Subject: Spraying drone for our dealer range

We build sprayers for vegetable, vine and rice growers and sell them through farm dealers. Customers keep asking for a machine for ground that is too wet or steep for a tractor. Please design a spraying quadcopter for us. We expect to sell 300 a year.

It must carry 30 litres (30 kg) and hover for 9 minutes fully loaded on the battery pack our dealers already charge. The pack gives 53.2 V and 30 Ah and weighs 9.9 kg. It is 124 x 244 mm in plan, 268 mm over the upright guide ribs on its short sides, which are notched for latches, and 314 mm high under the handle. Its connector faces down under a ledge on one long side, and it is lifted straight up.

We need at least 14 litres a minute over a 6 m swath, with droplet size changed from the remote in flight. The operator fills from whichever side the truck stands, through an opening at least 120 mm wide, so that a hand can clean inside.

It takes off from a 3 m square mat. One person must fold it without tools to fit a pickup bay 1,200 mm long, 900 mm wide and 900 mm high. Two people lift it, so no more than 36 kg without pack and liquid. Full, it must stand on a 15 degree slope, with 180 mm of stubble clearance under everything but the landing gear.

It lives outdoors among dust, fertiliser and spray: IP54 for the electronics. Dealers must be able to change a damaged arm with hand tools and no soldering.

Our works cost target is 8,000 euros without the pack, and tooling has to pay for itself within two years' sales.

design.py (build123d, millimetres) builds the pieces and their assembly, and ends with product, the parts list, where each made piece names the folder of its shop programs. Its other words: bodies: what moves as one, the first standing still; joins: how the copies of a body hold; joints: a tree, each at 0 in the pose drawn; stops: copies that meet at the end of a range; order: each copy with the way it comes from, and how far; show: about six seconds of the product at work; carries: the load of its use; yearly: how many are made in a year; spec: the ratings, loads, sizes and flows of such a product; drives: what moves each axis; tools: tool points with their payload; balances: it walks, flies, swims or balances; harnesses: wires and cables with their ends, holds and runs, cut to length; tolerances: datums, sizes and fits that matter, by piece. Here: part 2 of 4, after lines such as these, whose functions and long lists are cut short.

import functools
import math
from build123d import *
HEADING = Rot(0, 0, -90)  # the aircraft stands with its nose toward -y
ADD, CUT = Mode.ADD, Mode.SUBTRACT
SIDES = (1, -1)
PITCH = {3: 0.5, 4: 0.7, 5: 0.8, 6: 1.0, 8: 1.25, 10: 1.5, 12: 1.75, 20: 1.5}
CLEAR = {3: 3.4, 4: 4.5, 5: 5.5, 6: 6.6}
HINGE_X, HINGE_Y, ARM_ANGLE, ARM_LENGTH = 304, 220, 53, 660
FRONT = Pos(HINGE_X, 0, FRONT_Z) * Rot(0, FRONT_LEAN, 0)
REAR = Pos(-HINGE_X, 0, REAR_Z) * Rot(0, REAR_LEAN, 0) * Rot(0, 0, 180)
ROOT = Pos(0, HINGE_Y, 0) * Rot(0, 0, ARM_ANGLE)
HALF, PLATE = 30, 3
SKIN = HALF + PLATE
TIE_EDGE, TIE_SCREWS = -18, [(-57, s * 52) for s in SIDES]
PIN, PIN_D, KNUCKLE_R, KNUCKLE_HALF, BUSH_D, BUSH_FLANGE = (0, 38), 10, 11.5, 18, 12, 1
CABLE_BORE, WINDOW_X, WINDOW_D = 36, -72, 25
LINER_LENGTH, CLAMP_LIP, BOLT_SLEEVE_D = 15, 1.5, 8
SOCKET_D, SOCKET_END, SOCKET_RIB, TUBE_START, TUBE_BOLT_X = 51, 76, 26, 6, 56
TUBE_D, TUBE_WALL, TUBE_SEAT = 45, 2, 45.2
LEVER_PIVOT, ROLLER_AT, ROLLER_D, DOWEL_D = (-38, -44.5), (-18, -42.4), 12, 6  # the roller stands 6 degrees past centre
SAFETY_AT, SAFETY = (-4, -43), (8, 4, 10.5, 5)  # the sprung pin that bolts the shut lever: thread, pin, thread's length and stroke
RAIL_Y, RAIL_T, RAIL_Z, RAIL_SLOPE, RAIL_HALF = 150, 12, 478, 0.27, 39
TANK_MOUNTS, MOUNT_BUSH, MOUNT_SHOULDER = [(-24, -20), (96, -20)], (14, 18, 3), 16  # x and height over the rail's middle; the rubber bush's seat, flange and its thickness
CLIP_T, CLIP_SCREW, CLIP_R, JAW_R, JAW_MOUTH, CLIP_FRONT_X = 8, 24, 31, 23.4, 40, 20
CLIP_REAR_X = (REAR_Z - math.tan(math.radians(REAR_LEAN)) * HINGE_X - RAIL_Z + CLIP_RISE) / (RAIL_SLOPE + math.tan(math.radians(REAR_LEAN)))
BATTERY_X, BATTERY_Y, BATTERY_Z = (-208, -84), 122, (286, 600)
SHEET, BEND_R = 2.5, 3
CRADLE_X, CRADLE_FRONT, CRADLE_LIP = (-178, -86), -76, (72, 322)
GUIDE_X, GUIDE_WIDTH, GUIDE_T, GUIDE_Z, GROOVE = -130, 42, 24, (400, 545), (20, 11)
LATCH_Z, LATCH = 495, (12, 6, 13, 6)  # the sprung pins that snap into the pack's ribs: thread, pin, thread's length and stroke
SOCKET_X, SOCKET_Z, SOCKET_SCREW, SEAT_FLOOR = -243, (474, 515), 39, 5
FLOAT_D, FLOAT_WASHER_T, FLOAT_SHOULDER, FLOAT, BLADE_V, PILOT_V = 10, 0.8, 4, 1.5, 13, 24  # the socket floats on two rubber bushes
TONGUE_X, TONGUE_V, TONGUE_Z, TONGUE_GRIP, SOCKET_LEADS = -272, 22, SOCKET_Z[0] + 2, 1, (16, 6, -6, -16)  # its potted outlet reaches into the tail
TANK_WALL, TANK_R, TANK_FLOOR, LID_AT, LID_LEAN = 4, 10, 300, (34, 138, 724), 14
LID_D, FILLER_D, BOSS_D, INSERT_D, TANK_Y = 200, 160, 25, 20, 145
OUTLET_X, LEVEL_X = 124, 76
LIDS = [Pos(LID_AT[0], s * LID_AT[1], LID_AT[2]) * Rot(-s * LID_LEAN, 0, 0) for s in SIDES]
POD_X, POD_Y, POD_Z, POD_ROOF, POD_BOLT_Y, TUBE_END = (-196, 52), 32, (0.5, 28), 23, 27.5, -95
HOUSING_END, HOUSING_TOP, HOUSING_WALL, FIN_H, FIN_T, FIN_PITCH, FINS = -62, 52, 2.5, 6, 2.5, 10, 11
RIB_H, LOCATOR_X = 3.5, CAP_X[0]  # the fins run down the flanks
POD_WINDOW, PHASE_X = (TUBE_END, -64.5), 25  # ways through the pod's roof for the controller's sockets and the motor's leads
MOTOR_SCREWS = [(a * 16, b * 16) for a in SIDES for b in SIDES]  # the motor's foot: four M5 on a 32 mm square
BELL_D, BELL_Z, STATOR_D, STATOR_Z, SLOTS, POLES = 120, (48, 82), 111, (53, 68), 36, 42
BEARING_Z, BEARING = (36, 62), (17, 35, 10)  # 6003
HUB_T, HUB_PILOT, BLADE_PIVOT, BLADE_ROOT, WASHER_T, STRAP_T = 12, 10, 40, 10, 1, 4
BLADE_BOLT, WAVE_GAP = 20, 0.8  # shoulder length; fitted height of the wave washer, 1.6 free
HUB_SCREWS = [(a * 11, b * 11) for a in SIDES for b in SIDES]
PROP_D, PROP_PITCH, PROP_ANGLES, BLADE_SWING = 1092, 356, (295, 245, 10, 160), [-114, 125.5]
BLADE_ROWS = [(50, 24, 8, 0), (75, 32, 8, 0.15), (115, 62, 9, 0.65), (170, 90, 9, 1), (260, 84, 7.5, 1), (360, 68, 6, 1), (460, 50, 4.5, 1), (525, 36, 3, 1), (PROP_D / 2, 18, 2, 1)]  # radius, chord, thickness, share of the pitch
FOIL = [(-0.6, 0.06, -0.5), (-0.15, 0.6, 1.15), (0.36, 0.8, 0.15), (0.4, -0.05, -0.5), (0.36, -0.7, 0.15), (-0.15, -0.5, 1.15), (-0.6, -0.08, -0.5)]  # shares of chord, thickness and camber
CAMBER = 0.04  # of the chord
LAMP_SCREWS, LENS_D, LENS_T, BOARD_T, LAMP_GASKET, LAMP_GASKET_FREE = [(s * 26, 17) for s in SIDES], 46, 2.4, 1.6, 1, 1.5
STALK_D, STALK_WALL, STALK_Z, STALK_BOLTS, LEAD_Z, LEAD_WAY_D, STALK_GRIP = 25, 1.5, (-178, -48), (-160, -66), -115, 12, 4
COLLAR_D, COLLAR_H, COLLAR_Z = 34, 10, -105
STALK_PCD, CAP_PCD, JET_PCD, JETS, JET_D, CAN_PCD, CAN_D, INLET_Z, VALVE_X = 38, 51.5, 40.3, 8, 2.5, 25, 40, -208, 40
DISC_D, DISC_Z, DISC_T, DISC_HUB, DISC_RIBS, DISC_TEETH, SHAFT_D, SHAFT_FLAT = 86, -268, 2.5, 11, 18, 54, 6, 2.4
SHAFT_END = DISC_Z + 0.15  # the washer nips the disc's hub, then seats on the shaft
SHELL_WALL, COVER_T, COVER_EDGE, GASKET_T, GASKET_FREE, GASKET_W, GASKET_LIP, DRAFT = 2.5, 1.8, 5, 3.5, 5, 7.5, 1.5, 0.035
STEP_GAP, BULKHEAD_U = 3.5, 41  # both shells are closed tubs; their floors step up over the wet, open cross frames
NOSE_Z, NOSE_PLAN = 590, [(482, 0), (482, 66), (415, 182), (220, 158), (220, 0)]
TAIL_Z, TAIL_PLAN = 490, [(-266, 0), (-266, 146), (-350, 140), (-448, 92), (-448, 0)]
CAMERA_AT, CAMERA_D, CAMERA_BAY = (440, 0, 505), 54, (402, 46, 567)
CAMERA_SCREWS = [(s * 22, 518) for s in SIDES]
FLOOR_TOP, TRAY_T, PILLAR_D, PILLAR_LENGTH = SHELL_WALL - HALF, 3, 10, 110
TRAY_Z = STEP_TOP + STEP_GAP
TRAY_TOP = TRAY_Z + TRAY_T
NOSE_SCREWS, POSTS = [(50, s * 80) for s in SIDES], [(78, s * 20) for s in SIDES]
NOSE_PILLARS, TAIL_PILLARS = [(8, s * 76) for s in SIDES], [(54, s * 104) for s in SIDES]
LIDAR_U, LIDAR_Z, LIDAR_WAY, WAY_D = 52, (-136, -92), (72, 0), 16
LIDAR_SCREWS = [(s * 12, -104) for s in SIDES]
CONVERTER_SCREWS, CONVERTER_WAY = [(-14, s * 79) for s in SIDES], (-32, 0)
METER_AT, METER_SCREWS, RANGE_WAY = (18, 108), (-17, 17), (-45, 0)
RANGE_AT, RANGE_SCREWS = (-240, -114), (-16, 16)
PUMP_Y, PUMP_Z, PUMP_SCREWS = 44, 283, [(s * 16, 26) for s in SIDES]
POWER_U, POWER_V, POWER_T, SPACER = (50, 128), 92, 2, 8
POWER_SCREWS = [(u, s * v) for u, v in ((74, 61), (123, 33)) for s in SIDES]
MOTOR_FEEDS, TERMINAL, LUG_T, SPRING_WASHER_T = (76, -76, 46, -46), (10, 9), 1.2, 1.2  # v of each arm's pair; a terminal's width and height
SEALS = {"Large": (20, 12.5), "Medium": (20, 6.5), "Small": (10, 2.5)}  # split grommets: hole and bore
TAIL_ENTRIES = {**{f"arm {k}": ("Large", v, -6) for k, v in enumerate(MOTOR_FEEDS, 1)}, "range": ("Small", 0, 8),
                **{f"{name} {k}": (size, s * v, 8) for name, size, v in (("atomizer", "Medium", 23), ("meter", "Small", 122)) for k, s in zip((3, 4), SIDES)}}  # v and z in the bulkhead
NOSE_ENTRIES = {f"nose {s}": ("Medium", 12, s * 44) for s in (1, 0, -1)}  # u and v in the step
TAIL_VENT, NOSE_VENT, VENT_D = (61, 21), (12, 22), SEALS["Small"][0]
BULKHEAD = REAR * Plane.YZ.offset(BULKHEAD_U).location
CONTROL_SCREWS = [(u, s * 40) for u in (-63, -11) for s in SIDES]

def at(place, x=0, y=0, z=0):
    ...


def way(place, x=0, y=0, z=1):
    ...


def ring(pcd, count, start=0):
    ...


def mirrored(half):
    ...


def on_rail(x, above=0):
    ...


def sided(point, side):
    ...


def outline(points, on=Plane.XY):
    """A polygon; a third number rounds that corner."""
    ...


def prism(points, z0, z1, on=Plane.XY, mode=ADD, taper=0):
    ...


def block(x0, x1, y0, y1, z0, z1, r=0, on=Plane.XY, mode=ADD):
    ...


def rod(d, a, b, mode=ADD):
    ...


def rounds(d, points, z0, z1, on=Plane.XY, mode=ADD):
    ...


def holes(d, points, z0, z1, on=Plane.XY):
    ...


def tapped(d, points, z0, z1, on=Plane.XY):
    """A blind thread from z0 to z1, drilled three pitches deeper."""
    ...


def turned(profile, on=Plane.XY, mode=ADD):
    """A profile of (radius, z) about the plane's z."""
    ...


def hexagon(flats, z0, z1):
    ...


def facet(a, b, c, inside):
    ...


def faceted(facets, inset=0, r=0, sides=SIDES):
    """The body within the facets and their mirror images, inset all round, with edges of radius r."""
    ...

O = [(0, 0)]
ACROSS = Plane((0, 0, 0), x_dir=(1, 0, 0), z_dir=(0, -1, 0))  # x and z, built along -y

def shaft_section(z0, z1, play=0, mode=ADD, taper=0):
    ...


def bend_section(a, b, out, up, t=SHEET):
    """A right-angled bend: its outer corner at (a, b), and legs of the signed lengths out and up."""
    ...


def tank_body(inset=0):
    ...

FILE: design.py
def make_tank():
    with BuildPart() as piece:
        add(tank_body())
        add(tank_body(TANK_WALL), mode=CUT)
        for lid in LIDS:
            with BuildSketch(Plane(lid).offset(-TANK_WALL / 2)):
                Circle(FILLER_D / 2)
            extrude(amount=TANK_WALL, dir=(0, 0, 1), both=True, mode=CUT)
        for s in SIDES:
            holes(INSERT_D, [on_rail(*p) for p in TANK_MOUNTS], s * (TANK_Y - TANK_WALL - 1), s * (TANK_Y + 1), ACROSS)
        holes(BOSS_D, [(OUTLET_X, 0), (LEVEL_X, 0)], TANK_FLOOR - 1, TANK_FLOOR + TANK_WALL + 0.5)
    return piece.part


# Nose and tail.
def walls(plan, z, leans):
    """A facet on each edge of the plan; lean is the upward part of its normal."""
    return [((*a, z), Vector(b[1] - a[1], a[0] - b[0]).normalized() + Vector(0, 0, lean)) for a, b, lean in zip(plan, plan[1:], leans)]


def level(frame, z, up=1):
    return (at(frame, z=z), way(frame) * up)


def lid_at(z, up=1):
    return ((0, 0, z), (0, 0, up))


NOSE_FACETS = walls(NOSE_PLAN, NOSE_Z, (-0.4, -0.2, -0.05, -DRAFT)) + [level(FRONT, -HALF, -1), facet(at(FRONT, 136, 58, -HALF), at(FRONT, -15, 134, -HALF), (403, 178, 506), (350, 0, 560)), lid_at(NOSE_Z + 20)]
HOOD_FACETS = walls(NOSE_PLAN, NOSE_Z + GASKET_T, (0.25, 0.65, 0.3, 0.09)) + [
    level(FRONT, TRAY_TOP + PILLAR_LENGTH + COVER_T), ((473, 0, 630), (0.375, 0, 1)), facet((473, 56, 630), (320, 92, 683), (400, 172, 612), (350, 0, 600)), lid_at(NOSE_Z - 20, -1)]
TAIL_FACETS = walls(TAIL_PLAN, TAIL_Z, (-DRAFT,) * 4) + [level(REAR, -HALF, -1), lid_at(TAIL_Z + 20)]
TAIL_COVER_FACETS = walls(TAIL_PLAN, TAIL_Z + GASKET_T, (0.12, 0.45, 0.5, 0.4)) + [level(REAR, FLOOR_TOP + PILLAR_LENGTH + COVER_T), ((-442, 0, 506), (-0.4, 0, 1)), lid_at(TAIL_Z - 20, -1)]
LATCH_BAY = [level(FRONT, SKIN + 9), ((0, 144, 560), (0, -1, DRAFT)), ((327, 144, 560), (1, -1, 0.05)), ((278, 0, 560), (-1, 0, DRAFT))]
CAMERA_FACETS = [lid_at(CAMERA_BAY[2]), ((CAMERA_BAY[0], 0, CAMERA_AT[2]), (-1, 0, DRAFT)), ((0, CAMERA_BAY[1], CAMERA_BAY[2]), (0, 1, DRAFT)), ((462, 0, CAMERA_BAY[2]), (-0.45, 0, 1))]
CAMERA_WALL = Plane((CAMERA_BAY[0], 0, CAMERA_AT[2]), x_dir=(0, 1, 0), z_dir=(1, 0, -DRAFT))
CAMERA_HOLES = [(y, z - CAMERA_AT[2]) for y, z in CAMERA_SCREWS]


@functools.cache
def nose_body(inset=0):
    with BuildPart(mode=Mode.PRIVATE) as body:
        add(faceted(NOSE_FACETS, inset))
        add(faceted([level(FRONT, SKIN + STEP_GAP), ((296, 0, 560), (1, 0, DRAFT))], -inset), mode=CUT)
        add(faceted([level(FRONT, SKIN + STEP_GAP), ((342, 0, 560), (1, 0, DRAFT)), ((296, 122, 560), (0.8, 0.6, DRAFT))], -inset), mode=CUT)  # room for the slack of the arms' leads
        add(faceted(CAMERA_FACETS, -inset), mode=CUT)
        for s in SIDES:
            add(faceted(LATCH_BAY, -inset, sides=(s,)), mode=CUT)
        split(bisect_by=Plane.XY.offset(NOSE_Z + inset), keep=Keep.BOTTOM)
    return body.part


@functools.cache
def tail_body(inset=0):
    with BuildPart(mode=Mode.PRIVATE) as body:
        add(faceted(TAIL_FACETS, inset))
        add(faceted([level(REAR, SKIN + 0.5), (at(REAR, BULKHEAD_U), way(REAR, 1, 0, 0))], -inset), mode=CUT)
        split(bisect_by=Plane.XY.offset(TAIL_Z + inset), keep=Keep.BOTTOM)
    return body.part


@functools.cache
def nose_moulding():
    with BuildPart() as piece:
        add(nose_body())
        add(nose_body(SHELL_WALL), mode=CUT)
    return piece.part


def make_nose_shell():
    with BuildPart() as piece:
        add(nose_moulding())
        holes(CLEAR[3], NOSE_SCREWS, -SKIN, FLOOR_TOP + 1, Plane(FRONT))
        holes(CLEAR[4], POSTS, -SKIN, FLOOR_TOP + 1, Plane(FRONT))
        holes(WAY_D, [LIDAR_WAY], -SKIN, FLOOR_TOP + 1, Plane(FRONT))
        holes(CLEAR[3], CAMERA_HOLES, -4, 1, CAMERA_WALL)
        holes(20, O, -4, 1, CAMERA_WALL)
        for d, spots in ((CLEAR[4], TIE_SCREWS), (VENT_D, [NOSE_VENT]), *((SEALS[size][0], [spot]) for size, *spot in NOSE_ENTRIES.values())):
            holes(d, spots, SKIN, TRAY_Z, Plane(FRONT))
    return piece.part


@functools.cache
def tail_moulding():
    with BuildPart() as piece:
        add(tail_body())
        add(tail_body(SHELL_WALL), mode=CUT)
        add(faceted([((-275, 0, 0), (-1, 0, 0)), ((0, TONGUE_V + FLOAT, TONGUE_Z), (0, 1, -DRAFT)), lid_at(TONGUE_Z - FLOAT, -1)]), mode=CUT)  # notch for the socket
    return piece.part


def make_tail_shell():
    with BuildPart() as piece:
        add(tail_moulding())
        holes(CLEAR[4], TAIL_PILLARS, -SKIN, FLOOR_TOP + 1, Plane(REAR))
        holes(CLEAR[3], POWER_SCREWS, -SKIN, FLOOR_TOP + 1, Plane(REAR))
        for d, spot in ((VENT_D, TAIL_VENT), *((SEALS[size][0], spot) for size, *spot in TAIL_ENTRIES.values())):
            holes(d, [spot], -1, SHELL_WALL + 1, Plane(BULKHEAD))
    return piece.part


def formed_cover(facets, z, frame, screws):
    with BuildPart() as piece:
        add(faceted(facets, 0, COVER_EDGE))
        add(faceted(facets, COVER_T, COVER_EDGE - COVER_T), mode=CUT)
        split(bisect_by=Plane.XY.offset(z + GASKET_T))
        holes(CLEAR[4], screws, 0, 200, Plane(frame))
    return piece.part


def make_nose_hood():
    return formed_cover(HOOD_FACETS, NOSE_Z, FRONT, NOSE_PILLARS)


def make_tail_cover():
    return formed_cover(TAIL_COVER_FACETS, TAIL_Z, REAR, TAIL_PILLARS)


def rim_gasket(plan):
    with BuildPart() as piece:
        with BuildSketch():
            offset(amount=GASKET_LIP, objects=outline(mirrored(plan[1:-1])))  # the cover's edge stands well within the foam
            offset(amount=GASKET_LIP - GASKET_W, kind=Kind.INTERSECTION, objects=outline(mirrored(plan[1:-1])), mode=CUT)
        extrude(amount=GASKET_FREE)
    return piece.part


def make_nose_gasket():
    return rim_gasket(NOSE_PLAN)


def make_tail_gasket():
    return rim_gasket(TAIL_PLAN)


def pillar(length):
    with BuildPart() as piece:
        rounds(PILLAR_D, O, 0, length)
        tapped(4, O, 0, 12)
        tapped(4, O, length, length - 12)
    return piece.part


def make_cover_pillar():
    return pillar(PILLAR_LENGTH)


def make_tray_post():
    return pillar(TRAY_Z - FLOOR_TOP)


def make_antenna_post():
    return pillar(GNSS_POST)


def make_avionics_tray():
    with BuildPart() as piece:
        prism(mirrored([(88, 100, 12), (GNSS_AT[0] + 10, GNSS_AT[1] + 8, 8), (GNSS_AT[0] - 10, GNSS_AT[1] + 8, 8), (20, 132, 10), (-72, 132, 8)]), 0, TRAY_T)
        block(-2, 26, -66, 66, 0, TRAY_T, 10, mode=CUT)
        for s in SIDES:
            block(40, 72, s * 52, s * 96, 0, TRAY_T, 10, mode=CUT)
        holes(CLEAR[3], TIE_SCREWS, 0, TRAY_T)
        holes(CLEAR[4], POSTS + NOSE_PILLARS + MASTS, 0, TRAY_T)
        holes(3, CONTROL_SCREWS, 0, TRAY_T)
    return piece.part


def make_lidar_bracket():
    with BuildPart() as piece:
        prism(bend_section(LIDAR_U - SHEET, -SKIN, 40, -80), -27, 27, ACROSS)
        holes(CLEAR[4], POSTS, -40, 0)
        holes(WAY_D, [LIDAR_WAY], -40, 0)
        holes(CLEAR[4], LIDAR_SCREWS, 0, LIDAR_U, Plane.YZ)
    return piece.part


# Standard parts.
@functools.cache
def make_standard(name):
    kind, size = name.split()
    d, length = (*map(float, size.lstrip("M").split("x")), 0)[:2]
    with BuildPart() as piece:
        if kind in ("ISO4762", "ISO7380"):
            head, high, key = {"ISO4762": {3: (5.5, 3, 2.5), 4: (7, 4, 3), 5: (8.5, 5, 4), 6: (10, 6, 5)}, "ISO7380": {3: (5.7, 1.65, 2), 4: (7.6, 2.2, 2.5), 5: (9.5, 2.75, 3)}}[kind][d]
            crown = [(head / 2, high)] if kind == "ISO4762" else [(0.45 * head, 0.5 * high), (0.24 * head, high)]
            turned([(0, -length), (0.39 * d, -length), (d / 2, 0.12 * d - length), (d / 2, 0), (head / 2, 0), *crown, (0, high)])
            prism(ring(key / math.cos(math.pi / 6), 6), 0.45 * high, high, mode=CUT)
        elif kind == "ISO4026":
            turned([(0, -length), (0.4 * d, -length), (d / 2, 0.1 * d - length), (d / 2, 0), (0, 0)])
            prism(ring(0.58 * d, 6), -0.6 * d, 0, mode=CUT)
        elif kind == "ISO10511":
            flats, body, high = {4: (7, 3.2, 5), 5: (8, 4.7, 6.2), 8: (13, 6.8, 9.2)}[d]
            hexagon(flats, 0, body)
            rounds(0.9 * flats, O, body, high)
            holes(d, O, 0, high)
        elif kind == "ISO2338":
            rounds(d, O, 0, length)
            chamfer(piece.edges().filter_by(GeomType.CIRCLE), 0.6)
        elif kind == "DIN137":
            rounds(2 * d, O, 0, 0.5)
            holes(d + 0.3, O, 0, 0.5)
        elif kind == "ORING":
            Torus((d + length) / 2, length / 2)
    return piece.part


def make_washer(bore, outside, thick):
    with BuildPart() as piece:
        rounds(outside, O, 0, thick)
        holes(bore, O, 0, thick)
    return piece.part


def make_shoulder_screw(d, length, thread, thread_length, head, high):
    with BuildPart() as piece:
        r = d / 2 - 0.015
        turned([(0, high), (head / 2 - 0.5, high), (head / 2, high - 0.5), (head / 2, 0), (r, 0), (r, -length), (thread / 2, -length), (thread / 2, -length - thread_length), (0, -length - thread_length)])
        prism(ring(0.58 * d, 6), high / 2, high, mode=CUT)
    return piece.part


def make_hinge_bush():
    with BuildPart() as piece:
        turned([(PIN_D / 2 + 0.02, -BUSH_FLANGE), (9, -BUSH_FLANGE), (9, 0), (BUSH_D / 2 + 0.025, 0), (BUSH_D / 2 + 0.025, 8.5), (BUSH_D / 2 - 0.3, 9), (PIN_D / 2 + 0.02, 9)])
    return piece.part


def make_board_spacer(stud):
    with BuildPart() as piece:
        hexagon(5.5, 0, SPACER)
        rounds(3, O, -stud, 0)
        holes(3, O, 1, SPACER)
    return piece.part


def make_grommet(hole, grip, bore):
    with BuildPart() as piece:
        r = hole / 2
        turned([(bore / 2, -2.5), (r - 0.2, -2.5), (r + 0.7, 0), (r, 0), (r, grip), (r + 2, grip), (r + 2, grip + 1.5), (bore / 2, grip + 1.5)])
    return piece.part


def make_bore_liner():
    with BuildPart() as piece:
        r = CABLE_BORE / 2 + 0.025
        turned([(r - 2, 1.5), (r - 1.6, 0.4), (r - 0.5, 0), (r, 0), (r, LINER_LENGTH - 1), (r - 0.5, LINER_LENGTH), (r - 1, LINER_LENGTH), (r - 2, LINER_LENGTH - 2)])
    return piece.part


def make_tank_bush():
    with BuildPart() as piece:
        seat, flange, thick = MOUNT_BUSH
        turned([(4, -RAIL_T), (seat / 2 - 0.5, -RAIL_T), (seat / 2, 1 - RAIL_T), (seat / 2, 0), (flange / 2, 0), (flange / 2, thick), (4, thick)])
    return piece.part


def make_plunger_body(thread, pin, length, stroke):
    with BuildPart() as piece:
        rounds(thread, O, -length, 0)
        hexagon(thread + 2, 0, 5)
        holes(pin + 0.06, O, -length, 5)
        holes(pin + 2, O, 1 - stroke, 3)
    return piece.part


def make_plunger_pin(thread, pin, length, stroke):
    with BuildPart() as piece:
        r, tip = pin / 2, -length - stroke
        turned([(0, tip), (r - 0.6, tip), (r, tip + 0.6), (r, 5), (thread / 2, 5), (thread / 2, 12), (thread, 14), (thread, 19, 2), (0, 19)])
        rounds(pin + 1.8, O, 1 - stroke, 3 - stroke)
    return piece.part


def make_power_terminal():
    with BuildPart() as piece:
        Box(TERMINAL[0], *TERMINAL, align=(Align.CENTER, Align.CENTER, Align.MIN))
        holes(5, O, 0, TERMINAL[1])
    return piece.part


def make_terminal_screw():
    with BuildPart() as piece:
        add(make_standard("ISO4762 M5x10"))
        rounds(11, O, -SPRING_WASHER_T, 0)
    return piece.part


MOUNT_H = 4.5


def make_tie_mount():
    with BuildPart() as piece:
        block(-9.5, 9.5, -9.5, 9.5, 0, 1.5, 2)
        block(-4.5, 4.5, -3, 3, 0, MOUNT_H)
        block(-2.5, 2.5, -3, 3, 1.5, 3.2, mode=CUT)
    return piece.part


# Bought units.
def make_arm_tube(k):
    """Both holes are drilled in one jig: the angle between them sets the rotor's axis."""
    with BuildPart() as piece:
        rounds(TUBE_D, O, TUBE_START, ARM_LENGTH + TUBE_END, Plane.YZ)
        holes(TUBE_D - 2 * TUBE_WALL, O, 0, ARM_LENGTH, Plane.YZ)
        holes(DOWEL_D + 0.1, [(LOCATOR_X, 0)], 0, HALF, Plane(ARMS[k].inverse() * PODS[k]))
        holes(5.2, [(TUBE_BOLT_X, 0)], -HALF, HALF)
    return piece.part


def make_motor_base():
    with BuildPart() as piece:
        z, seat = POD_Z[1], BEARING[1] / 2
        turned([(seat, z), (30, z), (32, z + 13), (54, BELL_Z[0] - 3), (54, BELL_Z[0] - 1), (21, BELL_Z[0] - 1), (21, BEARING_Z[1] + BEARING[2]), (seat, BEARING_Z[1] + BEARING[2]),
                (seat, BEARING_Z[1]), (seat - 2, BEARING_Z[1]), (seat - 2, BEARING_Z[0] + BEARING[2]), (seat, BEARING_Z[0] + BEARING[2])])
        block(PHASE_X - 4, PHASE_X + 4, -11.5, 11.5, POD_ROOF, z + 1, 3.8)  # the leads' rubber outlet
        holes(5, MOTOR_SCREWS, z, z + 10)
    return piece.part


def make_motor_stator():
    with BuildPart() as piece:
        with BuildSketch(Plane.XY.offset(STATOR_Z[0])):
            Circle(41)
            with PolarLocations(47, SLOTS):
                Rectangle(14, 3.6)
            with PolarLocations(STATOR_D / 2 - 1, SLOTS):
                Rectangle(1.8, 7.4)
            Circle(21, mode=CUT)
            with PolarLocations(30, 8):
                Circle(6.5, mode=CUT)
        extrude(amount=STATOR_Z[1] - STATOR_Z[0])
    return piece.part


def make_motor_winding():
    with BuildPart() as piece:
        high = STATOR_Z[1] - STATOR_Z[0]
        with Locations((0, 0, sum(STATOR_Z) / 2)):
            with PolarLocations(47.5, SLOTS):
                Box(11, 6.8, high + 6)
                Box(11, 3.6, high, mode=CUT)
        turned([(39, STATOR_Z[0] - 2.5), (43, STATOR_Z[0] - 2.5), (43, STATOR_Z[0] - 0.5), (39, STATOR_Z[0] - 0.5)])
    return piece.part


def make_motor_bearing():
    with BuildPart() as piece:
        a, b, w = BEARING[0] / 2, BEARING[1] / 2, BEARING[2]
        turned([(a, 0), (a + 3, 0), (a + 3, 0.6), (b - 3, 0.6), (b - 3, 0), (b, 0), (b, w), (b - 3, w), (b - 3, w - 0.6), (a + 3, w - 0.6), (a + 3, w), (a, w)])
    return piece.part


def make_motor_bell():
    """Bell, shaft and the retainer under the lower bearing."""
    with BuildPart() as piece:
        (z0, z1), r, shaft, low, high = BELL_Z, BELL_D / 2, BEARING[0] / 2 - 0.02, BEARING_Z[0] - 0.05, BEARING_Z[1] + BEARING[2] + 0.05
        turned([(0, low - 3), (11, low - 3), (11, low), (shaft, low), (shaft, high), (11, high), (11, high + 1.5), (r - 1.8, high + 1.5), (r - 1.8, z0), (r, z0), (r, z1 - 6.5, 2),
                (34, z1 - 4), (24, z1), (HUB_PILOT / 2 - 0.03, z1), (HUB_PILOT / 2 - 0.03, z1 + 4), (HUB_PILOT / 2 - 0.6, z1 + 5), (0, z1 + 5)])
        holes(15, ring(92, 10, 18), high, z1)
        holes(4, HUB_SCREWS, z1 - 7.5, z1)
    return piece.part


def make_motor_magnets():
    with BuildPart() as piece:
        with BuildSketch(Plane.XY.offset(STATOR_Z[0] - 1)):
            Circle(BELL_D / 2 - 1.8)
            Circle(STATOR_D / 2 + 0.5, mode=CUT)
            with PolarLocations(STATOR_D / 2 + 1, POLES):
                Rectangle(2.4, 1.2, mode=CUT)
        extrude(amount=STATOR_Z[1] - STATOR_Z[0] + 2)
    return piece.part


SUPPLY_IN, SIGNAL_IN, PHASE_OUT, LAMP_OUT, CONTROLLER_END = (-69, 0, 7), (-69, 0, -1), (-52, 0, 7), (-52, 8, 18), -67  # the controller's sockets lie under the pod's cover


def make_speed_controller():
    with BuildPart() as piece:
        roof = HOUSING_TOP - 3
        block(-186, CONTROLLER_END, -22, 22, roof - 9, roof, 3)
        block(-98, CONTROLLER_END, -18, 18, POD_Z[1] + 1, roof - 9, 2)
        block(-79, CONTROLLER_END, -14, 14, 15, POD_Z[1] + 1, 2)
        block(SUPPLY_IN[0], PHASE_OUT[0], -14.5, 14.5, 1, POD_ROOF - 1, 3)
        block(-75, SUPPLY_IN[0] + 4, -12, 12, 15, POD_ROOF - 1)
        block(SIGNAL_IN[0], SIGNAL_IN[0] + 9, -5, 5, SIGNAL_IN[2] - 2.5, 1, 1)
        rounds(12.5, [(x, roof - 13.5) for x in (-174, -159, -144, -129)], -17, 17, ACROSS)
    return piece.part


def make_blade(hand):
    """From its pivot along x; hand 1 turns counter-clockwise, seen from above."""
    with BuildPart() as piece:
        for radius, chord, thick, share in BLADE_ROWS:
            angle = share * math.atan(PROP_PITCH / (2 * math.pi * radius))
            with BuildSketch(Plane((radius - BLADE_PIVOT, 0, 0), x_dir=(0, math.cos(angle), hand * math.sin(angle)), z_dir=(1, 0, 0))):
                with BuildLine():
                    points = [(hand * chord * a, thick * b + share * CAMBER * chord * c) for a, b, c in FOIL]
                    Bezier(*points[:4])
                    Bezier(*points[3:])
                    Line(points[-1], points[0])
                make_face()
        loft()
        rounds(34, O, -BLADE_ROOT / 2, BLADE_ROOT / 2)
        holes(8.05, O, -BLADE_ROOT, BLADE_ROOT)
    return piece.part


def make_atomizer_motor():
    with BuildPart() as piece:
        turned([(0, -184), (CAN_D / 2 - 1, -184), (CAN_D / 2, -186), (CAN_D / 2, -243), (CAN_D / 2 - 2, -246), (3.03, -246), (3.03, -238), (11.5, -238), (11.5, -200), (3.03, -200), (3.03, -194), (0, -194)])
        holes(3, ring(CAN_PCD, 2, 90), -246, -240)
    return piece.part


def make_atomizer_rotor():
    with BuildPart() as piece:
        rounds(SHAFT_D, O, DISC_Z + DISC_HUB, -195)
        rounds(22, O, -237.9, -200.1)
        rounds(9, O, DISC_Z + DISC_HUB, -247)  # the shoulder that the disc is drawn against
        shaft_section(SHAFT_END, DISC_Z + DISC_HUB)
        holes(3, O, DISC_Z, DISC_Z + 12)
    return piece.part


VALVE_TOP, VALVE_END, VALVE_LEAD = -180, -254, (VALVE_X, -12, INLET_Z + 6)


def make_drip_valve():
    with BuildPart() as piece:
        here = [(VALVE_X, 0)]
        block(29, VALVE_X + 9, -8, 8, INLET_Z - 10, INLET_Z + 12, 3)
        block(VALVE_X - 4, VALVE_X + 4, VALVE_LEAD[1] - 4, 0, INLET_Z - 8, VALVE_LEAD[2], 3)
        rounds(15.5, here, VALVE_END, INLET_Z)
        rounds(13, here, INLET_Z, VALVE_TOP)
        rounds(10, [(0, INLET_Z)], 22.5, 29, Plane.YZ)
        holes(7, here, INLET_Z - 5, VALVE_TOP)
        holes(6.8, [(0, INLET_Z)], 20, VALVE_X, Plane.YZ)
    return piece.part


PUMP_IN, PUMP_OUT, PUMP_LEAD = 98, (78, 44), 30  # along the pump from its foot


def make_pump(side):
    with BuildPart() as piece:
        turned([(0, 0), (23, 0), (23, 60), (27, 62), (27, 88, 3), (8, 88), (8, PUMP_IN), (3.8, PUMP_IN), (3.8, 84), (22, 84), (22, 72), (13, 72), (13, 46), (2.5, 46), (2.5, 80), (0, 80)], Plane.YZ)
        block(-22, 22, 8, 32, 0, 8, 5, Plane.YZ)
        holes(4, PUMP_SCREWS, 0, 8, Plane.YZ)
        rod(13, (PUMP_OUT[0], side * 23, 0), (PUMP_OUT[0], side * PUMP_OUT[1], 0))
        rod(7.5, (PUMP_OUT[0], side * 18, 0), (PUMP_OUT[0], side * PUMP_OUT[1], 0), CUT)
        rod(10, (PUMP_LEAD, side * 20, 0), (PUMP_LEAD, side * 28, 0))
    return piece.part


def make_pump_impeller():
    with BuildPart() as piece:
        turned([(2.53, 46.1), (12, 46.1), (12, 73), (20, 73), (20, 75), (2.53, 75)], Plane.YZ)
        with BuildSketch(Plane.YZ.offset(75)):
            with PolarLocations(13.5, 6):
                Rectangle(12, 1.5, rotation=25)
        extrude(amount=8.8)
    return piece.part


METER_IN, METER_OUT, METER_LEAD = (-40, -62), (23, 48), 16  # inlet x and z, outlet reach and z, lead y
ELBOWS = {s: Pos(0, 0, METER_OUT[1]) * Rot(0, 0, -110 * s) for s in SIDES}


def make_flow_meter(side):
    """Hangs under the deck, z = 0; its outlet elbow stands through it."""
    with BuildPart() as piece:
        block(-24, 24, -22, 22, -10, 0, 6)
        prism([(-20, -10), (44, -10, 4), (72, -48, 10), (70, -84, 10), (24, -92, 6), (-20, -52)], -20, 20, ACROSS)
        turned([(0, -102), (14, -102), (19, -96), (19, -52), (0, -52)])
        rod(13, (0, 0, METER_IN[1]), (METER_IN[0], 0, METER_IN[1]))
        rounds(14, O, 0, METER_OUT[1] + 8)
        rod(13, at(ELBOWS[side]), at(ELBOWS[side], METER_OUT[0]))
        rounds(6, [(0, side * METER_LEAD)], 0, 8)
        holes(4, [(x, 0) for x in METER_SCREWS], -9, 0)
        holes(8, O, METER_IN[1] - 5, METER_OUT[1] + 5)
        rod(7.5, (0, 0, METER_IN[1]), (METER_IN[0], 0, METER_IN[1]), CUT)
        rod(7.5, at(ELBOWS[side]), at(ELBOWS[side], METER_OUT[0]), CUT)
    return piece.part


def make_tank_boss():
    with BuildPart() as piece:
        turned([(10, -4), (17, -4), (17, 0), (BOSS_D / 2, 0), (BOSS_D / 2, 5), (10, 5)])
    return piece.part


def make_tank_insert():
    with BuildPart() as piece:
        turned([(0, 4), (13, 4), (14, 0), (INSERT_D / 2, 0), (INSERT_D / 2, -TANK_WALL - 1), (INSERT_D / 2 - 2, -12), (0, -12)])
        holes(6, O, -9, 4)
    return piece.part


UNION_R, UNION_Z, UNION_ANGLE, COCK_Z, LEVEL_PLUG = 22, -36, 120, -20, -45  # the filter's unions and cock, and the level sensor's socket
OUTLET, UNIONS = Pos(OUTLET_X, 0, TANK_FLOOR), {s: Pos(0, 0, UNION_Z) * Rot(0, 0, s * UNION_ANGLE) for s in SIDES}


def make_outlet_filter():
    """The body swivels in its nut, so that the unions can be set square; the bowl unscrews downward."""
    with BuildPart() as piece:
        rounds(20, O, -4, 4)
        hexagon(32, -10, -4)
        turned([(0, -10), (17, -10), (17, -48), (14, -52), (0, -52)])
        for union in UNIONS.values():
            rod(16, at(union, 12), at(union, UNION_R))
            rod(7.6, at(union, 11), at(union, UNION_R), CUT)
        holes(10, O, UNION_Z, 4)
        holes(26, O, -47, UNION_Z + 5)
        holes(16.06, [(0, COCK_Z)], -12, 18, Plane.YZ)
    return piece.part


def make_outlet_cock():
    with BuildPart() as piece:
        rounds(16, [(0, COCK_Z)], -11.95, 20, Plane.YZ)
        block(-3, 3, COCK_Z - 14, COCK_Z + 14, 20, 32, 2, Plane.YZ)
        holes(10, O, COCK_Z - 9, COCK_Z + 9)
    return piece.part


def make_level_sensor():
    with BuildPart() as piece:
        turned([(0, 16), (5, 11), (5, 4), (10, 4), (10, -4), (0, -4)])
        hexagon(24, -10, -4)
        rounds(16, O, LEVEL_PLUG - 7, -10)
    return piece.part


def make_lid_ring():
    with BuildPart() as piece:
        r = FILLER_D / 2
        turned([(r - 7, -6), (r - 1, -6), (r - 1, 0), (LID_D / 2 - 5, 0), (LID_D / 2 - 5, 3), (r + 2, 3), (r + 2, 16.5), (r - 7, 16.5)])
    return piece.part


def make_tank_lid():
    with BuildPart() as piece:
        r = FILLER_D / 2 + 2
        turned([(2, 18), (r, 18), (r, 7), (r + 3, 7), (r + 3, 18), (LID_D / 2 - 5, 18), (LID_D / 2 - 4.5, 4), (LID_D / 2 - 2, 4), (LID_D / 2 - 2, 21, 2), (18, 21), (16, 26), (2, 26)])
        with Locations((0, 0, 13)):
            with PolarLocations(LID_D / 2 - 1.5, 12):
                Box(3, 8, 12)
    return piece.part


def make_filler_strainer():
    with BuildPart() as piece:
        r = FILLER_D / 2
        turned([(0, -45), (r - 24, -45), (r - 7.3, 8), (r - 7.3, 16.5), (r, 16.5), (r, 18), (r - 8.8, 18), (r - 8.8, 8), (r - 25, -43.5), (0, -43.5)])
        holes(14, O + ring(42, 6) + ring(82, 12), -46, -43)  # the mesh
    return piece.part


DATA_PINS = [(SOCKET_X + x, 0) for x in (-6, 0, 6)]

def make_battery():
    with BuildPart() as piece:
        (x0, x1), (z0, z1), middle = BATTERY_X, BATTERY_Z, sum(BATTERY_X) / 2
        block(x0, x1, -BATTERY_Y, BATTERY_Y, z0, z1, 16)
        chamfer(piece.edges().group_by(Axis.Z)[-1], 12)
        chamfer(piece.edges().group_by(Axis.Z)[0], 4)
        rib = RAIL_Y - SHEET - GUIDE_T + GROOVE[1] - 0.7
        edge = [(rib - 8, z0 + 10), (rib, z0 + 40), (rib, LATCH_Z + 25)]  # the ramp pushes the latch pins back
        prism(edge + [(-y, z) for y, z in edge[::-1]], GUIDE_X - GROOVE[0] / 2 + 0.4, GUIDE_X + GROOVE[0] / 2 - 0.4, Plane.YZ)
        prism([(-70, z1), (-58, z1 + 30, 8), (58, z1 + 30, 8), (70, z1), (56, z1), (48, z1 + 20, 4), (-48, z1 + 20, 4), (-56, z1)], middle - 11, middle + 11, Plane.YZ)
        block(SOCKET_X - 18, x0 + 5, -40, 40, SOCKET_Z[1] + 1.5, 556, 4)  # clear of the socket: the cradle carries the weight
        for s in SIDES:
            block(GUIDE_X - 4.5, GUIDE_X + 4.5, s * (rib - 7), s * rib, LATCH_Z - LATCH[1] / 2 - 1, LATCH_Z + 6, mode=CUT)
            block(SOCKET_X - 10.2, SOCKET_X + 10.2, s * BLADE_V - 1.55, s * BLADE_V + 1.55, SOCKET_Z[1], SOCKET_Z[1] + 22, mode=CUT)
            turned([(0, 0), (6.5, 0), (4.03, 3), (4.03, 34), (0, 34)], Plane((SOCKET_X, s * PILOT_V, SOCKET_Z[1])), CUT)
        holes(2.1, DATA_PINS, SOCKET_Z[1], SOCKET_Z[1] + 12)
    return piece.part


def make_battery_socket():
    """Two tapered pilots draw it into line before the bevelled blades and the data pins enter."""
    with BuildPart() as piece:
        z0, z1 = SOCKET_Z
        block(SOCKET_X - 14, SOCKET_X + 14, -30, 30, z0, z1, 3)
        block(SOCKET_X - 10, SOCKET_X + 10, -SOCKET_SCREW - 8.5, SOCKET_SCREW + 8.5, z0, z0 + 3, 4)
        block(TONGUE_X, SOCKET_X, -TONGUE_V, TONGUE_V, TONGUE_Z, TAIL_Z)
        for s in SIDES:
            prism([(s * BLADE_V + y, z1 + z) for y, z in ((1.5, 0), (1.5, 16), (0.4, 20), (-0.4, 20), (-1.5, 16), (-1.5, 0))], SOCKET_X - 10, SOCKET_X + 10, Plane.YZ)
            turned([(0, 0), (4, 0), (4, 24), (1.5, 32), (0, 32)], Plane((SOCKET_X, s * PILOT_V, z1)))
        rounds(2, DATA_PINS, z1, z1 + 10)
        holes(FLOAT_D, [(SOCKET_X, s * SOCKET_SCREW) for s in SIDES], z0, z0 + 3)
    return piece.part


CAMERA_REACH = CAMERA_AT[0] - CAMERA_BAY[0]


def make_camera_mount():
    """On the bay's wall: x across, z forward. One cheek holds the servo."""
    with BuildPart() as piece:
        block(-38, 38, -16, 20, 0, 7, 4)
        for s in SIDES:
            prism([(-14, 7), (14, 7), (14, CAMERA_REACH + 14, 13), (-14, CAMERA_REACH + 14, 13)], s * 24, s * 38, Plane.YZ)
        holes(8.06, [(0, CAMERA_REACH)], -32, 32, Plane.YZ)
        holes(3, CAMERA_HOLES, 0, 7)
    return piece.part


def make_camera_head():
    with BuildPart() as piece:
        rounds(CAMERA_D, O, -23.9, 23.9, Plane.YZ)
        fillet(piece.edges().filter_by(GeomType.CIRCLE), 8)
        rounds(8, O, -31, 31, Plane.YZ)
        turned([(0, 20), (11, 20), (11, 28), (8, 28), (7, 27.3), (0, 28)])
    return piece.part


def make_obstacle_lidar():
    with BuildPart() as piece:
        block(LIDAR_U, LIDAR_U + 40, -22, 22, *LIDAR_Z, 6)
        chamfer(piece.edges().group_by(Axis.Z)[0], 4)
        block(-15, 15, LIDAR_Z[0] + 8, LIDAR_Z[1] - 10, LIDAR_U + 39, LIDAR_U + 41, 4, Plane.YZ)
        holes(4, LIDAR_SCREWS, LIDAR_U, LIDAR_U + 9, Plane.YZ)
    return piece.part


def make_height_lidar():
    with BuildPart() as piece:
        block(-23, 23, -13, 13, -24, 0, 4)
        holes(13, [(s * 9, 0) for s in SIDES], -24, -22)
        holes(3, [(x, 0) for x in RANGE_SCREWS], -9, 0)
    return piece.part


def make_converter():
    with BuildPart() as piece:
        block(-62, 34, -72, 72, -26, 0, 6)
        with Locations((-14, 0, -31)):
            with GridLocations(0, 11, 1, 13):
                Box(88, 2.5, 10)
        block(-34, 6, -86, 86, -3, 0, 4)
        holes(CLEAR[3], CONVERTER_SCREWS, -3, 0)
        holes(WAY_D + 6, [CONVERTER_WAY], -3, 0)
    return piece.part


def cased_unit(length, width, high):
    block(-length / 2, length / 2, -width / 2, width / 2, 0, high, 3)


UNITS = {"Flight controller": (52, 0, 36, 84, 16), "Computer": (-36, 100, 66, 58, 24), "Radio": (-47, -100, 44, 58, 18), "RTK receiver": (6, -109, 44, 40, 14)}  # u, v, length, width, height
GNSS_AT, GNSS_POST, COMPASS_AT, DAMPER_T, DIPOLE = (48, 138), 40, (80, 0), 3, (14, 60, 1.5)
MASTS, COMPASS_Z = mirrored([GNSS_AT]) + [COMPASS_AT], TRAY_TOP + TRAY_Z - FLOOR_TOP


def make_flight_controller():
    with BuildPart() as piece:
        cased_unit(*UNITS["Flight controller"][2:])
        block(-17, 17, -17, 17, 0, 36, 4)
    return piece.part


def make_damper_pad():
    with BuildPart() as piece:
        cased_unit(*UNITS["Flight controller"][2:4], DAMPER_T)
    return piece.part


def make_computer():
    with BuildPart() as piece:
        cased_unit(*UNITS["Computer"][2:])
        with Locations((-8, 4, UNITS["Computer"][4] + 3)):
            with GridLocations(0, 6, 1, 7):
                Box(40, 2, 6)
    return piece.part


def make_radio():
    with BuildPart() as piece:
        cased_unit(*UNITS["Radio"][2:])
    return piece.part


def make_radio_antenna():
    with BuildPart() as piece:
        cased_unit(*DIPOLE)
        block(-3, 3, -4, 4, 0, 4)
    return piece.part


def make_rtk_receiver():
    with BuildPart() as piece:
        cased_unit(*UNITS["RTK receiver"][2:])
    return piece.part


def make_satellite_antenna():
    with BuildPart() as piece:
        turned([(0, -8), (2, -8), (2, 0), (22, 0), (22, 10), (19, 22, 6), (0, 22)])
    return piece.part


def make_compass():
    with BuildPart() as piece:
        turned([(0, -8), (2, -8), (2, 0), (12, 0), (12, 10, 2), (0, 10)])
    return piece.part


# The list of pieces.
PIECES, SHAPES = {}, {}
ALU, SHEET_ALU, BLACK = "aluminium 6061-T6", "aluminium 5052-H32", "black anodised"


def made(material, finish, *names, **more):
    for name in names:
        folder = name.lower().replace(" ", "_")
        PIECES[name], SHAPES[name] = {"folder": folder, "material": material, "finish": finish, **more}, globals()["make_" + folder]


def bought(name, shape, sold_as, finish, grams, material=None, threads=()):
    PIECES[name], SHAPES[name] = {"bought": sold_as, "finish": finish, "grams": grams}, shape
    PIECES[name].update({key: value for key, value in (("material", material), ("threads", list(threads))) if value})


def standard(sold_as, *names):
    for name in names:
        PIECES[name], SHAPES[name] = {"bought": sold_as, "material": "stainless steel 304", "finish": "stainless steel"}, functools.partial(make_standard, sold_as)


def threads(d, points, z0, z1, on=Plane.XY, male=False, pitch=None):
    return [{"male": male, "d": d, "pitch": pitch or PITCH[d], "from": on.from_local_coords((*p, z0)), "to": on.from_local_coords((*p, z1))} for p in points]


def shoulder_screw(name, d, length, thread, thread_length, head, high, grams):
    bought(name, functools.partial(make_shoulder_screw, d, length, thread, thread_length, head, high), f"shoulder screw {d} x {round(length)}, thread M{thread}", "stainless steel", grams,
           "stainless steel 420", threads(thread, O, -length, -length - thread_length, male=True))


made(ALU, BLACK, "Tie plate", "Front deck", "Rear deck", "Cross beam", "Side rail", "Divider", "Clip bracket", "Fixed hinge", "Moving hinge", "Lock lever", "Motor pod", "Clamp cap",
     "Controller housing", "Stalk flange", "Stalk", "Atomizer cap", "Cooling jacket", "Avionics tray")
made("aluminium 7075-T6", BLACK, "Propeller hub", "Hub strap")
made(ALU, "black paint", "Left landing loop", "Right landing loop", "Cross tube", "Front leg sleeve", "Rear leg sleeve", "Front leg flange", "Rear leg flange")
made(SHEET_ALU, "dark grey paint", "Battery cradle", "Lidar bracket")
made("stainless steel 420", "stainless steel", "Lock roller", "Strike plate", "Butt pad")
made("acetal (POM)", "black plastic", "Battery guide", "Cover pillar", "Tray post", "Antenna post", "Spray disc")
made("phenolic laminate", "black plastic", "Socket seat")
made("PA6-GF30", "black plastic", "Lever catch", flexible=True)
made("PA6-GF30", "black plastic", "Pod cover")
made("PC", "clear", "Lamp lens")
made("ASA", "white plastic", "Nose shell", "Nose hood", "Tail cover")
made("PC-ABS V0", "black plastic", "Tail shell")
made("HDPE", "#e4e8e6 plastic", "Tank")
made("rubber EPDM", "black rubber", "Clip jaw", "Tank seat", "Foot half", "Lead clamp")
made("foam", "white foam", "Nose gasket", "Tail gasket")  # closed-cell EPDM; all gaskets are drawn free, and squeezed by 30 to 33%
made("foam", "black foam", "Socket gasket", "Lamp gasket", "Damper pad")
made("FR4", "green", "Distribution board", "Spray control board")
made("FR4", "black", "Lamp board")

MOTOR = "brushless outrunner motor 11115, 95 rpm/V, 53 V, 2.4 kW, 5.6 kW peak, sensorless"
bought("Motor base", make_motor_base, MOTOR, BLACK, 150, ALU, threads(5, MOTOR_SCREWS, POD_Z[1], POD_Z[1] + 10))
bought("Motor stator", make_motor_stator, MOTOR, "steel", 470, "electrical steel M270-35A")
bought("Motor winding", make_motor_winding, MOTOR, "copper", 260, "copper")
bought("Motor bearing", make_motor_bearing, MOTOR, "steel", 39, "stainless steel 420")
bought("Motor bell", make_motor_bell, MOTOR, BLACK, 270, ALU, threads(4, HUB_SCREWS, BELL_Z[1], BELL_Z[1] - 7.5))
bought("Motor magnets", make_motor_magnets, MOTOR, "nickel", 90)
bought("Speed controller", make_speed_controller, "potted speed controller 14S, 60 A, 150 A peak, with sleeved bullet sockets and a 12 V lamp output", "black plastic", 170)
for hand, word in ((1, "CCW"), (-1, "CW")):
    bought(f"Propeller blade {word}", functools.partial(make_blade, hand), f"folding propeller blade 43 x 14 in {word}, carbon-filled nylon", "black plastic", 190, "PA6-GF30")
bought("Blade washer", functools.partial(make_washer, 8.1, 26, WASHER_T), "friction washer 8 x 26 x 1, nylon", "black plastic", 1, "PA6")
TUBES = [f"Arm tube {word}" for word in ("front left", "front right", "rear right", "rear left")]
for number, word in enumerate(TUBES):
    bought(word, functools.partial(make_arm_tube, number), f"roll-wrapped carbon fibre tube 45 x 2, cut and drilled for arm {number + 1}", "black carbon fibre", 235, "carbon fibre")
bought("Bolt sleeve", functools.partial(make_washer, 5.2, BOLT_SLEEVE_D, 40), "spacer sleeve 5.2 x 8 x 40, nylon", "black plastic", 1.3, "PA6")
bought("Bore liner", make_bore_liner, "polymer sleeve bush 32 x 36 x 15", "dark grey plastic", 4, "PA6")
for word, sizes, more, grams in (("Safety latch", SAFETY, "", (5, 5)), ("Battery latch", LATCH, ", with rest position", (18, 12))):
    PLUNGER = f"spring indexing plunger M{sizes[0]}, pin {sizes[1]}, stroke {sizes[3]}{more}"
    bought(f"{word} body", functools.partial(make_plunger_body, *sizes), PLUNGER, "stainless steel", grams[0], "stainless steel 303", threads(sizes[0], O, 0, -sizes[2], male=True))
    bought(f"{word} pin", functools.partial(make_plunger_pin, *sizes), PLUNGER, "black plastic", grams[1], "stainless steel 420")
bought("Hinge bush", make_hinge_bush, "flanged plain bearing 10 x 12 x 10, bronze-backed PTFE", "bronze", 4, "phosphor bronze")
shoulder_screw("Hinge pin", PIN_D, 2 * HALF + 0.2, 8, 13, 16, 7, 52)  # ISO 7379: the shoulder is up to 0.25 over its length
shoulder_screw("Blade bolt, thread lock", 8, BLADE_BOLT, 6, 11, 13, 5.5, 15)
shoulder_screw("Socket screw, nylon patch", 5, FLOAT_SHOULDER, 4, 8, 9, 3, 3)
shoulder_screw("Tank screw, nylon patch", 8, MOUNT_SHOULDER, 6, 11, 13, 5.5, 13)
ATOMIZER = "sealed brushless motor 40 x 62 with driver, 53 V 500 W, 16,000 rpm"  # 0.3 N m: 5.8 l/min at full speed, 8 l/min at 11,600 rpm
bought("Atomizer motor", make_atomizer_motor, ATOMIZER, "stainless steel", 225, "stainless steel 316", threads(3, ring(CAN_PCD, 2, 90), -246, -240))
bought("Atomizer rotor", make_atomizer_rotor, ATOMIZER, "stainless steel", 110, "stainless steel 316", threads(3, O, SHAFT_END, DISC_Z + 12))
bought("Stalk collar", functools.partial(make_washer, STALK_D, COLLAR_D, COLLAR_H), "rubber buffer ring 25 x 34 x 10", "black rubber", 5, "rubber EPDM")
bought("Drip valve", make_drip_valve, "anti-drip solenoid valve, normally shut, 53 V 4 W, 10 mm push-in to M10", "black plastic", 60, "PP", threads(10, [(0, INLET_Z)], 29, 22.5, Plane.YZ, True))
for side, word in ((1, "Left"), (-1, "Right")):
    PUMP = "magnet-coupled impeller pump with brushless motor and driver, 53 V 90 W, 12 l/min"
    bought(f"{word} pump", functools.partial(make_pump, side), PUMP, "black plastic", 340, "PP-GF30", threads(4, PUMP_SCREWS, 0, 8, Plane.YZ))
    bought(f"{word} flow meter", functools.partial(make_flow_meter, -side), f"electromagnetic flow meter 0.5 to 10 l/min, 5 V, {word.lower()} elbow", "black plastic", 210, "PP-GF30", threads(4, [(x, 0) for x in METER_SCREWS], 0, -9))
bought("Pump impeller", make_pump_impeller, PUMP, "grey plastic", 45, "PP-GF30")
bought("Tank boss", make_tank_boss, "spin-weld boss M20 x 1.5", "white plastic", 4, "HDPE", threads(20, O, -4, 5))
bought("Tank insert", make_tank_insert, "spin-weld boss with a blind M6 insert", "white plastic", 12, "HDPE", threads(6, O, 4, -9))
bought("Tank bush", make_tank_bush, "flanged rubber bush 8 x 14 x 15", "black rubber", 2, "rubber EPDM")
FILTER = "outlet filter, 50 mesh, with shut-off cock, swivel M20 x 1.5 to two unions for 12 mm hose"
bought("Outlet filter", make_outlet_filter, FILTER, "black plastic", 65, "PP", threads(20, O, -4, 4, male=True))
bought("Outlet cock", make_outlet_cock, FILTER, "black plastic", 10, "PP")
bought("Level sensor", make_level_sensor, "optical level sensor M20 x 1.5, 5 V", "black plastic", 20, "PP", threads(20, O, -4, 4, male=True))
bought("Lid ring", make_lid_ring, "threaded spin-weld neck for a 200 mm tank lid", "#e4e8e6 plastic", 86, "HDPE", threads(FILLER_D + 4, O, 7, 16.5, male=True, pitch=3))
bought("Tank lid", make_tank_lid, "vented tank lid 200 mm", "black plastic", 130, "PP", threads(FILLER_D + 4, O, 7, 18, pitch=3))
bought("Filler strainer", make_filler_strainer, "basket strainer for a 200 mm tank lid", "grey plastic", 50, "PP")
bought("Battery", make_battery, "smart lithium battery pack 53.2 V 30 Ah in a hard case, keyed, with BMS protection, thermistor, CAN data pins, fuse and power switch", "#b4b8ba plastic", 9900)
bought("Battery socket", make_battery_socket, "floating blade battery socket 100 V 300 A, with pilots, three data pins and potted leads", "black plastic", 170)
bought("Socket bush", functools.partial(make_washer, 5, FLOAT_D, 3), "soft rubber bush 5 x 10 x 3", "black rubber", 0.2, "silicone")
bought("Power terminal", make_power_terminal, "soldered board terminal M5, 16 pins, 180 A, tinned brass", "tin", 7, "brass C360", threads(5, O, TERMINAL[1], 0))
CAMERA = "full HD Ethernet camera with tilt servo and potentiometer, 12 V 4 W"
bought("Camera mount", make_camera_mount, CAMERA, "black plastic", 70, None, threads(3, CAMERA_HOLES, 0, 7))
bought("Camera head", make_camera_head, CAMERA, "black plastic", 75)
bought("Obstacle lidar", make_obstacle_lidar, "solid-state 3D lidar, forward-looking, 12 V 8 W", "grey paint", 230, None, threads(4, LIDAR_SCREWS, LIDAR_U, LIDAR_U + 9, Plane.YZ))
bought("Height lidar", make_height_lidar, "single-beam height lidar, 5 V 0.7 W", "black plastic", 30, None, threads(3, [(x, 0) for x in RANGE_SCREWS], 0, -9))
bought("Converter", make_converter, "potted DC converter, 36 to 75 V in, 12 V 6 A and 5 V 5 A out", BLACK, 480)
bought("Flight controller", make_flight_controller, "flight controller with three IMUs, barometer and two supply inputs with ideal diodes, 5 V 3 W", "orange plastic", 75)
bought("Computer", make_computer, "cased single-board computer with Wi-Fi and remote ID, 12 V 10 W", BLACK, 140)
bought("Radio", make_radio, "control and video radio 2.4 GHz with Ethernet, 12 V 6 W", BLACK, 70)
bought("Radio antenna", make_radio_antenna, "self-adhesive dipole antenna 2.4 GHz with U.FL lead", "black plastic", 3)
bought("RTK receiver", make_rtk_receiver, "dual RTK satellite receiver, 5 V 1 W", BLACK, 45)
bought("Satellite antenna", make_satellite_antenna, "multi-band GNSS antenna", "black plastic", 25, None, threads(4, O, 0, -8, male=True))
bought("Compass", make_compass, "three-axis magnetometer module, 5 V 0.1 W", "black plastic", 8, None, threads(4, O, 0, -8, male=True))
bought("Board spacer", functools.partial(make_board_spacer, 6), "hexagon spacer M3 x 8, male and female", "nickel", 2, "stainless steel 303", threads(3, O, 0, -6, male=True) + threads(3, O, SPACER, 1))
for word, hole, grip, bore in (("Grommet", WAY_D, PLATE, 12), ("Lidar grommet", WAY_D, SHEET + PLATE + SHELL_WALL, 4.5), ("Stalk grommet", LEAD_WAY_D, STALK_GRIP, 8), ("Window grommet", WINDOW_D, 11, 21)):
    bought(word, functools.partial(make_grommet, hole, grip, bore), f"rubber grommet {hole} / {bore} for a {grip:g} mm wall", "black rubber", 1, "rubber EPDM")
for word, (hole, bore) in SEALS.items():
    bought(f"{word} entry grommet", functools.partial(make_grommet, hole, SHELL_WALL, bore), f"split cable grommet {hole} / {bore}, IP54", "black rubber", hole / 10, "rubber EPDM")
bought("Vent plug", functools.partial(make_grommet, VENT_D, SHELL_WALL, 0), "push-in membrane vent for a 10 mm hole", "black rubber", 0.5, "TPE")
bought("Tie mount", make_tie_mount, "self-adhesive cable tie mount 19 x 19", "black plastic", 1, "PA6")
bought("Sealing washer", functools.partial(make_washer, 4.1, 10, 2), "sealing washer 4 x 10 x 2", "black rubber", 0.2, "rubber EPDM")
bought("Disc washer", functools.partial(make_washer, 3.2, 9, 0.8), "large washer 3.2 x 9", "stainless steel", 0.4, "stainless steel 316")
bought("Lamp spacer washer", functools.partial(make_washer, 3.2, 6, LAMP_GASKET), "spacer washer 3.2 x 6 x 1, nylon", "black plastic", 0.1, "PA6")
bought("Socket washer", functools.partial(make_washer, 5.1, 14, FLOAT_WASHER_T), "large washer 5 x 14 x 0.8", "stainless steel", 0.8, "stainless steel 304")
bought("Step spacer", functools.partial(make_washer, 3.2, 10, STEP_GAP), "spacer washer 3.2 x 10 x 3.5, nylon", "black plastic", 0.3, "PA6")
bought("Terminal screw", make_terminal_screw, "socket screw M5 x 10 with captive conical washer", "stainless steel", 4, "stainless steel 304", threads(5, O, -SPRING_WASHER_T, -10, male=True))
# Liquid thread lock would crack ASA and polycarbonate: screws near them, on boards and in acetal have a nylon patch instead.
standard("ISO4762 M6x25", "Rail screw, thread lock")
standard("ISO4026 M6x12", "Lock adjuster, thread lock")
PIECES["Lock adjuster, thread lock"].update(material="alloy steel 42CrMo4", finish="zinc steel")  # 45H, zinc flake
standard("ISO4762 M5x12", "Corner screw, thread lock", "Motor screw, thread lock", "Cradle screw, thread lock")
standard("ISO4762 M5x20", "Leg screw, thread lock", "Guide screw, thread lock")
standard("ISO4762 M5x40", "Sleeve bolt")
standard("ISO4762 M5x60", "Tube bolt")
standard("ISO10511 M5", "Lock nut M5")
standard("ISO10511 M8", "Hinge nut")
standard("ISO10511 M4", "Lock nut M4")
standard("ISO7380 M4x8", "Beam screw, thread lock")
standard("ISO7380 M4x10", "Plate screw, thread lock", "Pod cover screw, thread lock")
standard("ISO7380 M4x12", "Unit screw, nylon patch", "Stalk screw, thread lock")
standard("ISO7380 M4x16", "Post screw, nylon patch")
standard("ISO7380 M4x20", "Clip screw, thread lock")
standard("ISO4762 M4x20", "Clamp screw, thread lock")
standard("ISO4762 M4x35", "Hub screw, thread lock")
standard("ISO7380 M4x40", "Stalk bolt", "Foot bolt")
standard("ISO7380 M3x6", "Board screw, nylon patch", "Shell screw, nylon patch", "Catch screw, thread lock")
standard("ISO7380 M3x8", "Sensor screw, nylon patch", "Seat screw, thread lock")
standard("ISO7380 M3x10", "Lamp screw, nylon patch", "Atomizer screw, thread lock")
standard("ISO4762 M3x12", "Jacket screw, thread lock")
standard("ISO7380 M3x12", "Strike screw, thread lock")
standard("ISO7380 M3x16", "Tray screw, nylon patch")
standard("ISO4762 M3x30", "Housing screw, thread lock")
standard("ISO2338 6x35", "Roller axle")
standard("ISO2338 6x18", "Lever pivot")
standard("ISO2338 6x24", "Rail dowel")
standard("ISO2338 6x8", "Pod dowel")
standard("DIN137 M8", "Blade wave washer")
standard("ORING 40x3.5", "Jacket seal")
PIECES["Jacket seal"].update(material="rubber FKM", finish="black rubber")

# Where each copy sits, in the order of assembly.
PLACES, BODIES, JOINS, JOINTS, DRIVES, STOPS, MOUNTS, ENTRIES = {}, {"frame": []}, [], [], [], [], {}, {}
HERE, FLIP, UP, DOWN = Location(), Rot(180, 0, 0), (0, 0, 1), (0, 0, -1)


def fit(name, place=HERE, body="frame"):
    PLACES.setdefault(name, []).append(place)
    BODIES.setdefault(body, []).append(f"{name}-{len(PLACES[name])}")
    return BODIES[body][-1]


def put(copies, side, travel):
    return [{"put": [copies] if isinstance(copies, str) else copies, "from": Vector(side).normalized(), "travel": travel}]


def first(copy):
    return [{"put": [copy]}]


def group(name, steps, side, travel):
    return [{"group": name, "steps": steps}] + put("@" + name, side, travel)


def screws(name, place, points, z, up=1, body="frame", travel=25):
    """Copies that bear on the plane z of a place, and come from above it (up = 1) or from below."""
    return put([fit(name, place * Pos(*p, z) * (HERE if up > 0 else FLIP), body) for p in points], way(place, z=up), travel)


def bolt(name, nut, place, half, body="frame"):
    return screws(name, place, O, half, 1, body, 2 * half + 12) + screws(nut, place, O, -half, -1, body, 16)


def tie_mount(name, host, place):
    MOUNTS[name] = (fit("Tie mount", place), place)
    JOINS.append([MOUNTS[name][0], host, "glue"])
    return put(MOUNTS[name][0], way(place), 15)


def plunger(word, k, place, sizes, body="frame"):
    """An indexing plunger; its own spring holds the pin out."""
    name = f"{word.lower()} {k}"
    pair = [fit(f"{word} body", place, body), fit(f"{word} pin", place, name)]
    JOINTS.append({"name": name, "type": "slide", "on": body, "moves": name, "at": at(place), "axis": way(place), "range": [0, sizes[3]], "holds_by": pair})
    return put(pair, way(place), 25)


def dowels(name, place, spots, z, up, host, body="frame"):
    steps = screws(name, place, spots, z, up, body, 30)
    JOINS.extend([dowel, host, "press"] for dowel in steps[0]["put"])
    return steps


def entry_grommets(shell, entries, vent, wall):
    """Split grommets, closed round the laid leads and pushed in from inside the shell; adhesive-lined shrink tube blocks each bundle there."""
    steps = screws("Vent plug", wall, [vent], 0, travel=4)
    for name, (size, *spot) in entries.items():
        steps += screws(f"{size} entry grommet", wall, [spot], 0, travel=4)
        ENTRIES[name] = {"by": steps[-1]["put"][0], "at": at(wall, *spot, 0.75), "along": way(wall)}
    JOINS.extend([step["put"][0], shell, "snap"] for step in steps)
    return steps


@functools.cache
def shape(name):
    return SHAPES[name]()


def copies(name):
    return [HEADING * place * shape(name) for place in PLACES[name]]


CORNERS = [frame * turn for frame in (FRONT, REAR) for turn in (HERE, FLIP)]  # front left, front right, rear right, rear left
ARMS = [corner * ROOT for corner in CORNERS]
PODS = [Plane(at(a, ARM_LENGTH), x_dir=way(a, 1, 0, 0), z_dir=Vector(UP) - way(a, 1, 0, 0) * way(a, 1, 0, 0).Z).location for a in ARMS]
HANDS, SPLAY, TURNS = (-1, 1, -1, 1), 25, 2
PARKED = [hand * (-hand * SPLAY - 90 - angle) % 360 for hand, angle in zip(HANDS, PROP_ANGLES)]
CLIPS = [Plane((x, s * (RAIL_Y + RAIL_T), on_rail(x)[1]), x_dir=(0, s, 0), z_dir=(s * up, 0, 0)).location * Pos(0, 0, -CLIP_T / 2)
         for x, s, up in ((CLIP_FRONT_X, 1, 1), (CLIP_FRONT_X, -1, 1), (CLIP_REAR_X, -1, -1), (CLIP_REAR_X, 1, -1))]
SIDEWAYS = ACROSS.location
LAMP = Plane.YZ.offset(POD_X[1]).location
PUMPS = [Pos(CRADLE_FRONT, s * PUMP_Y, PUMP_Z) for s in SIDES]
METERS = [REAR * Pos(METER_AT[0], -s * METER_AT[1], -SKIN) for s in SIDES]
CHEEK = Plane(NOSE_FACETS[2][0], x_dir=Vector(NOSE_PLAN[3]) - Vector(NOSE_PLAN[2]), z_dir=NOSE_FACETS[2][1])
# The radio's dipoles lie inside the nose's widest corners, 350 apart, where each sees aft past its side of the tank
DIPOLES = [Plane(sided(CHEEK.from_local_coords((22, -38, -SHELL_WALL)), s), x_dir=sided(CHEEK.x_dir, s) * -s, z_dir=-sided(CHEEK.z_dir, s)).location for s in SIDES]
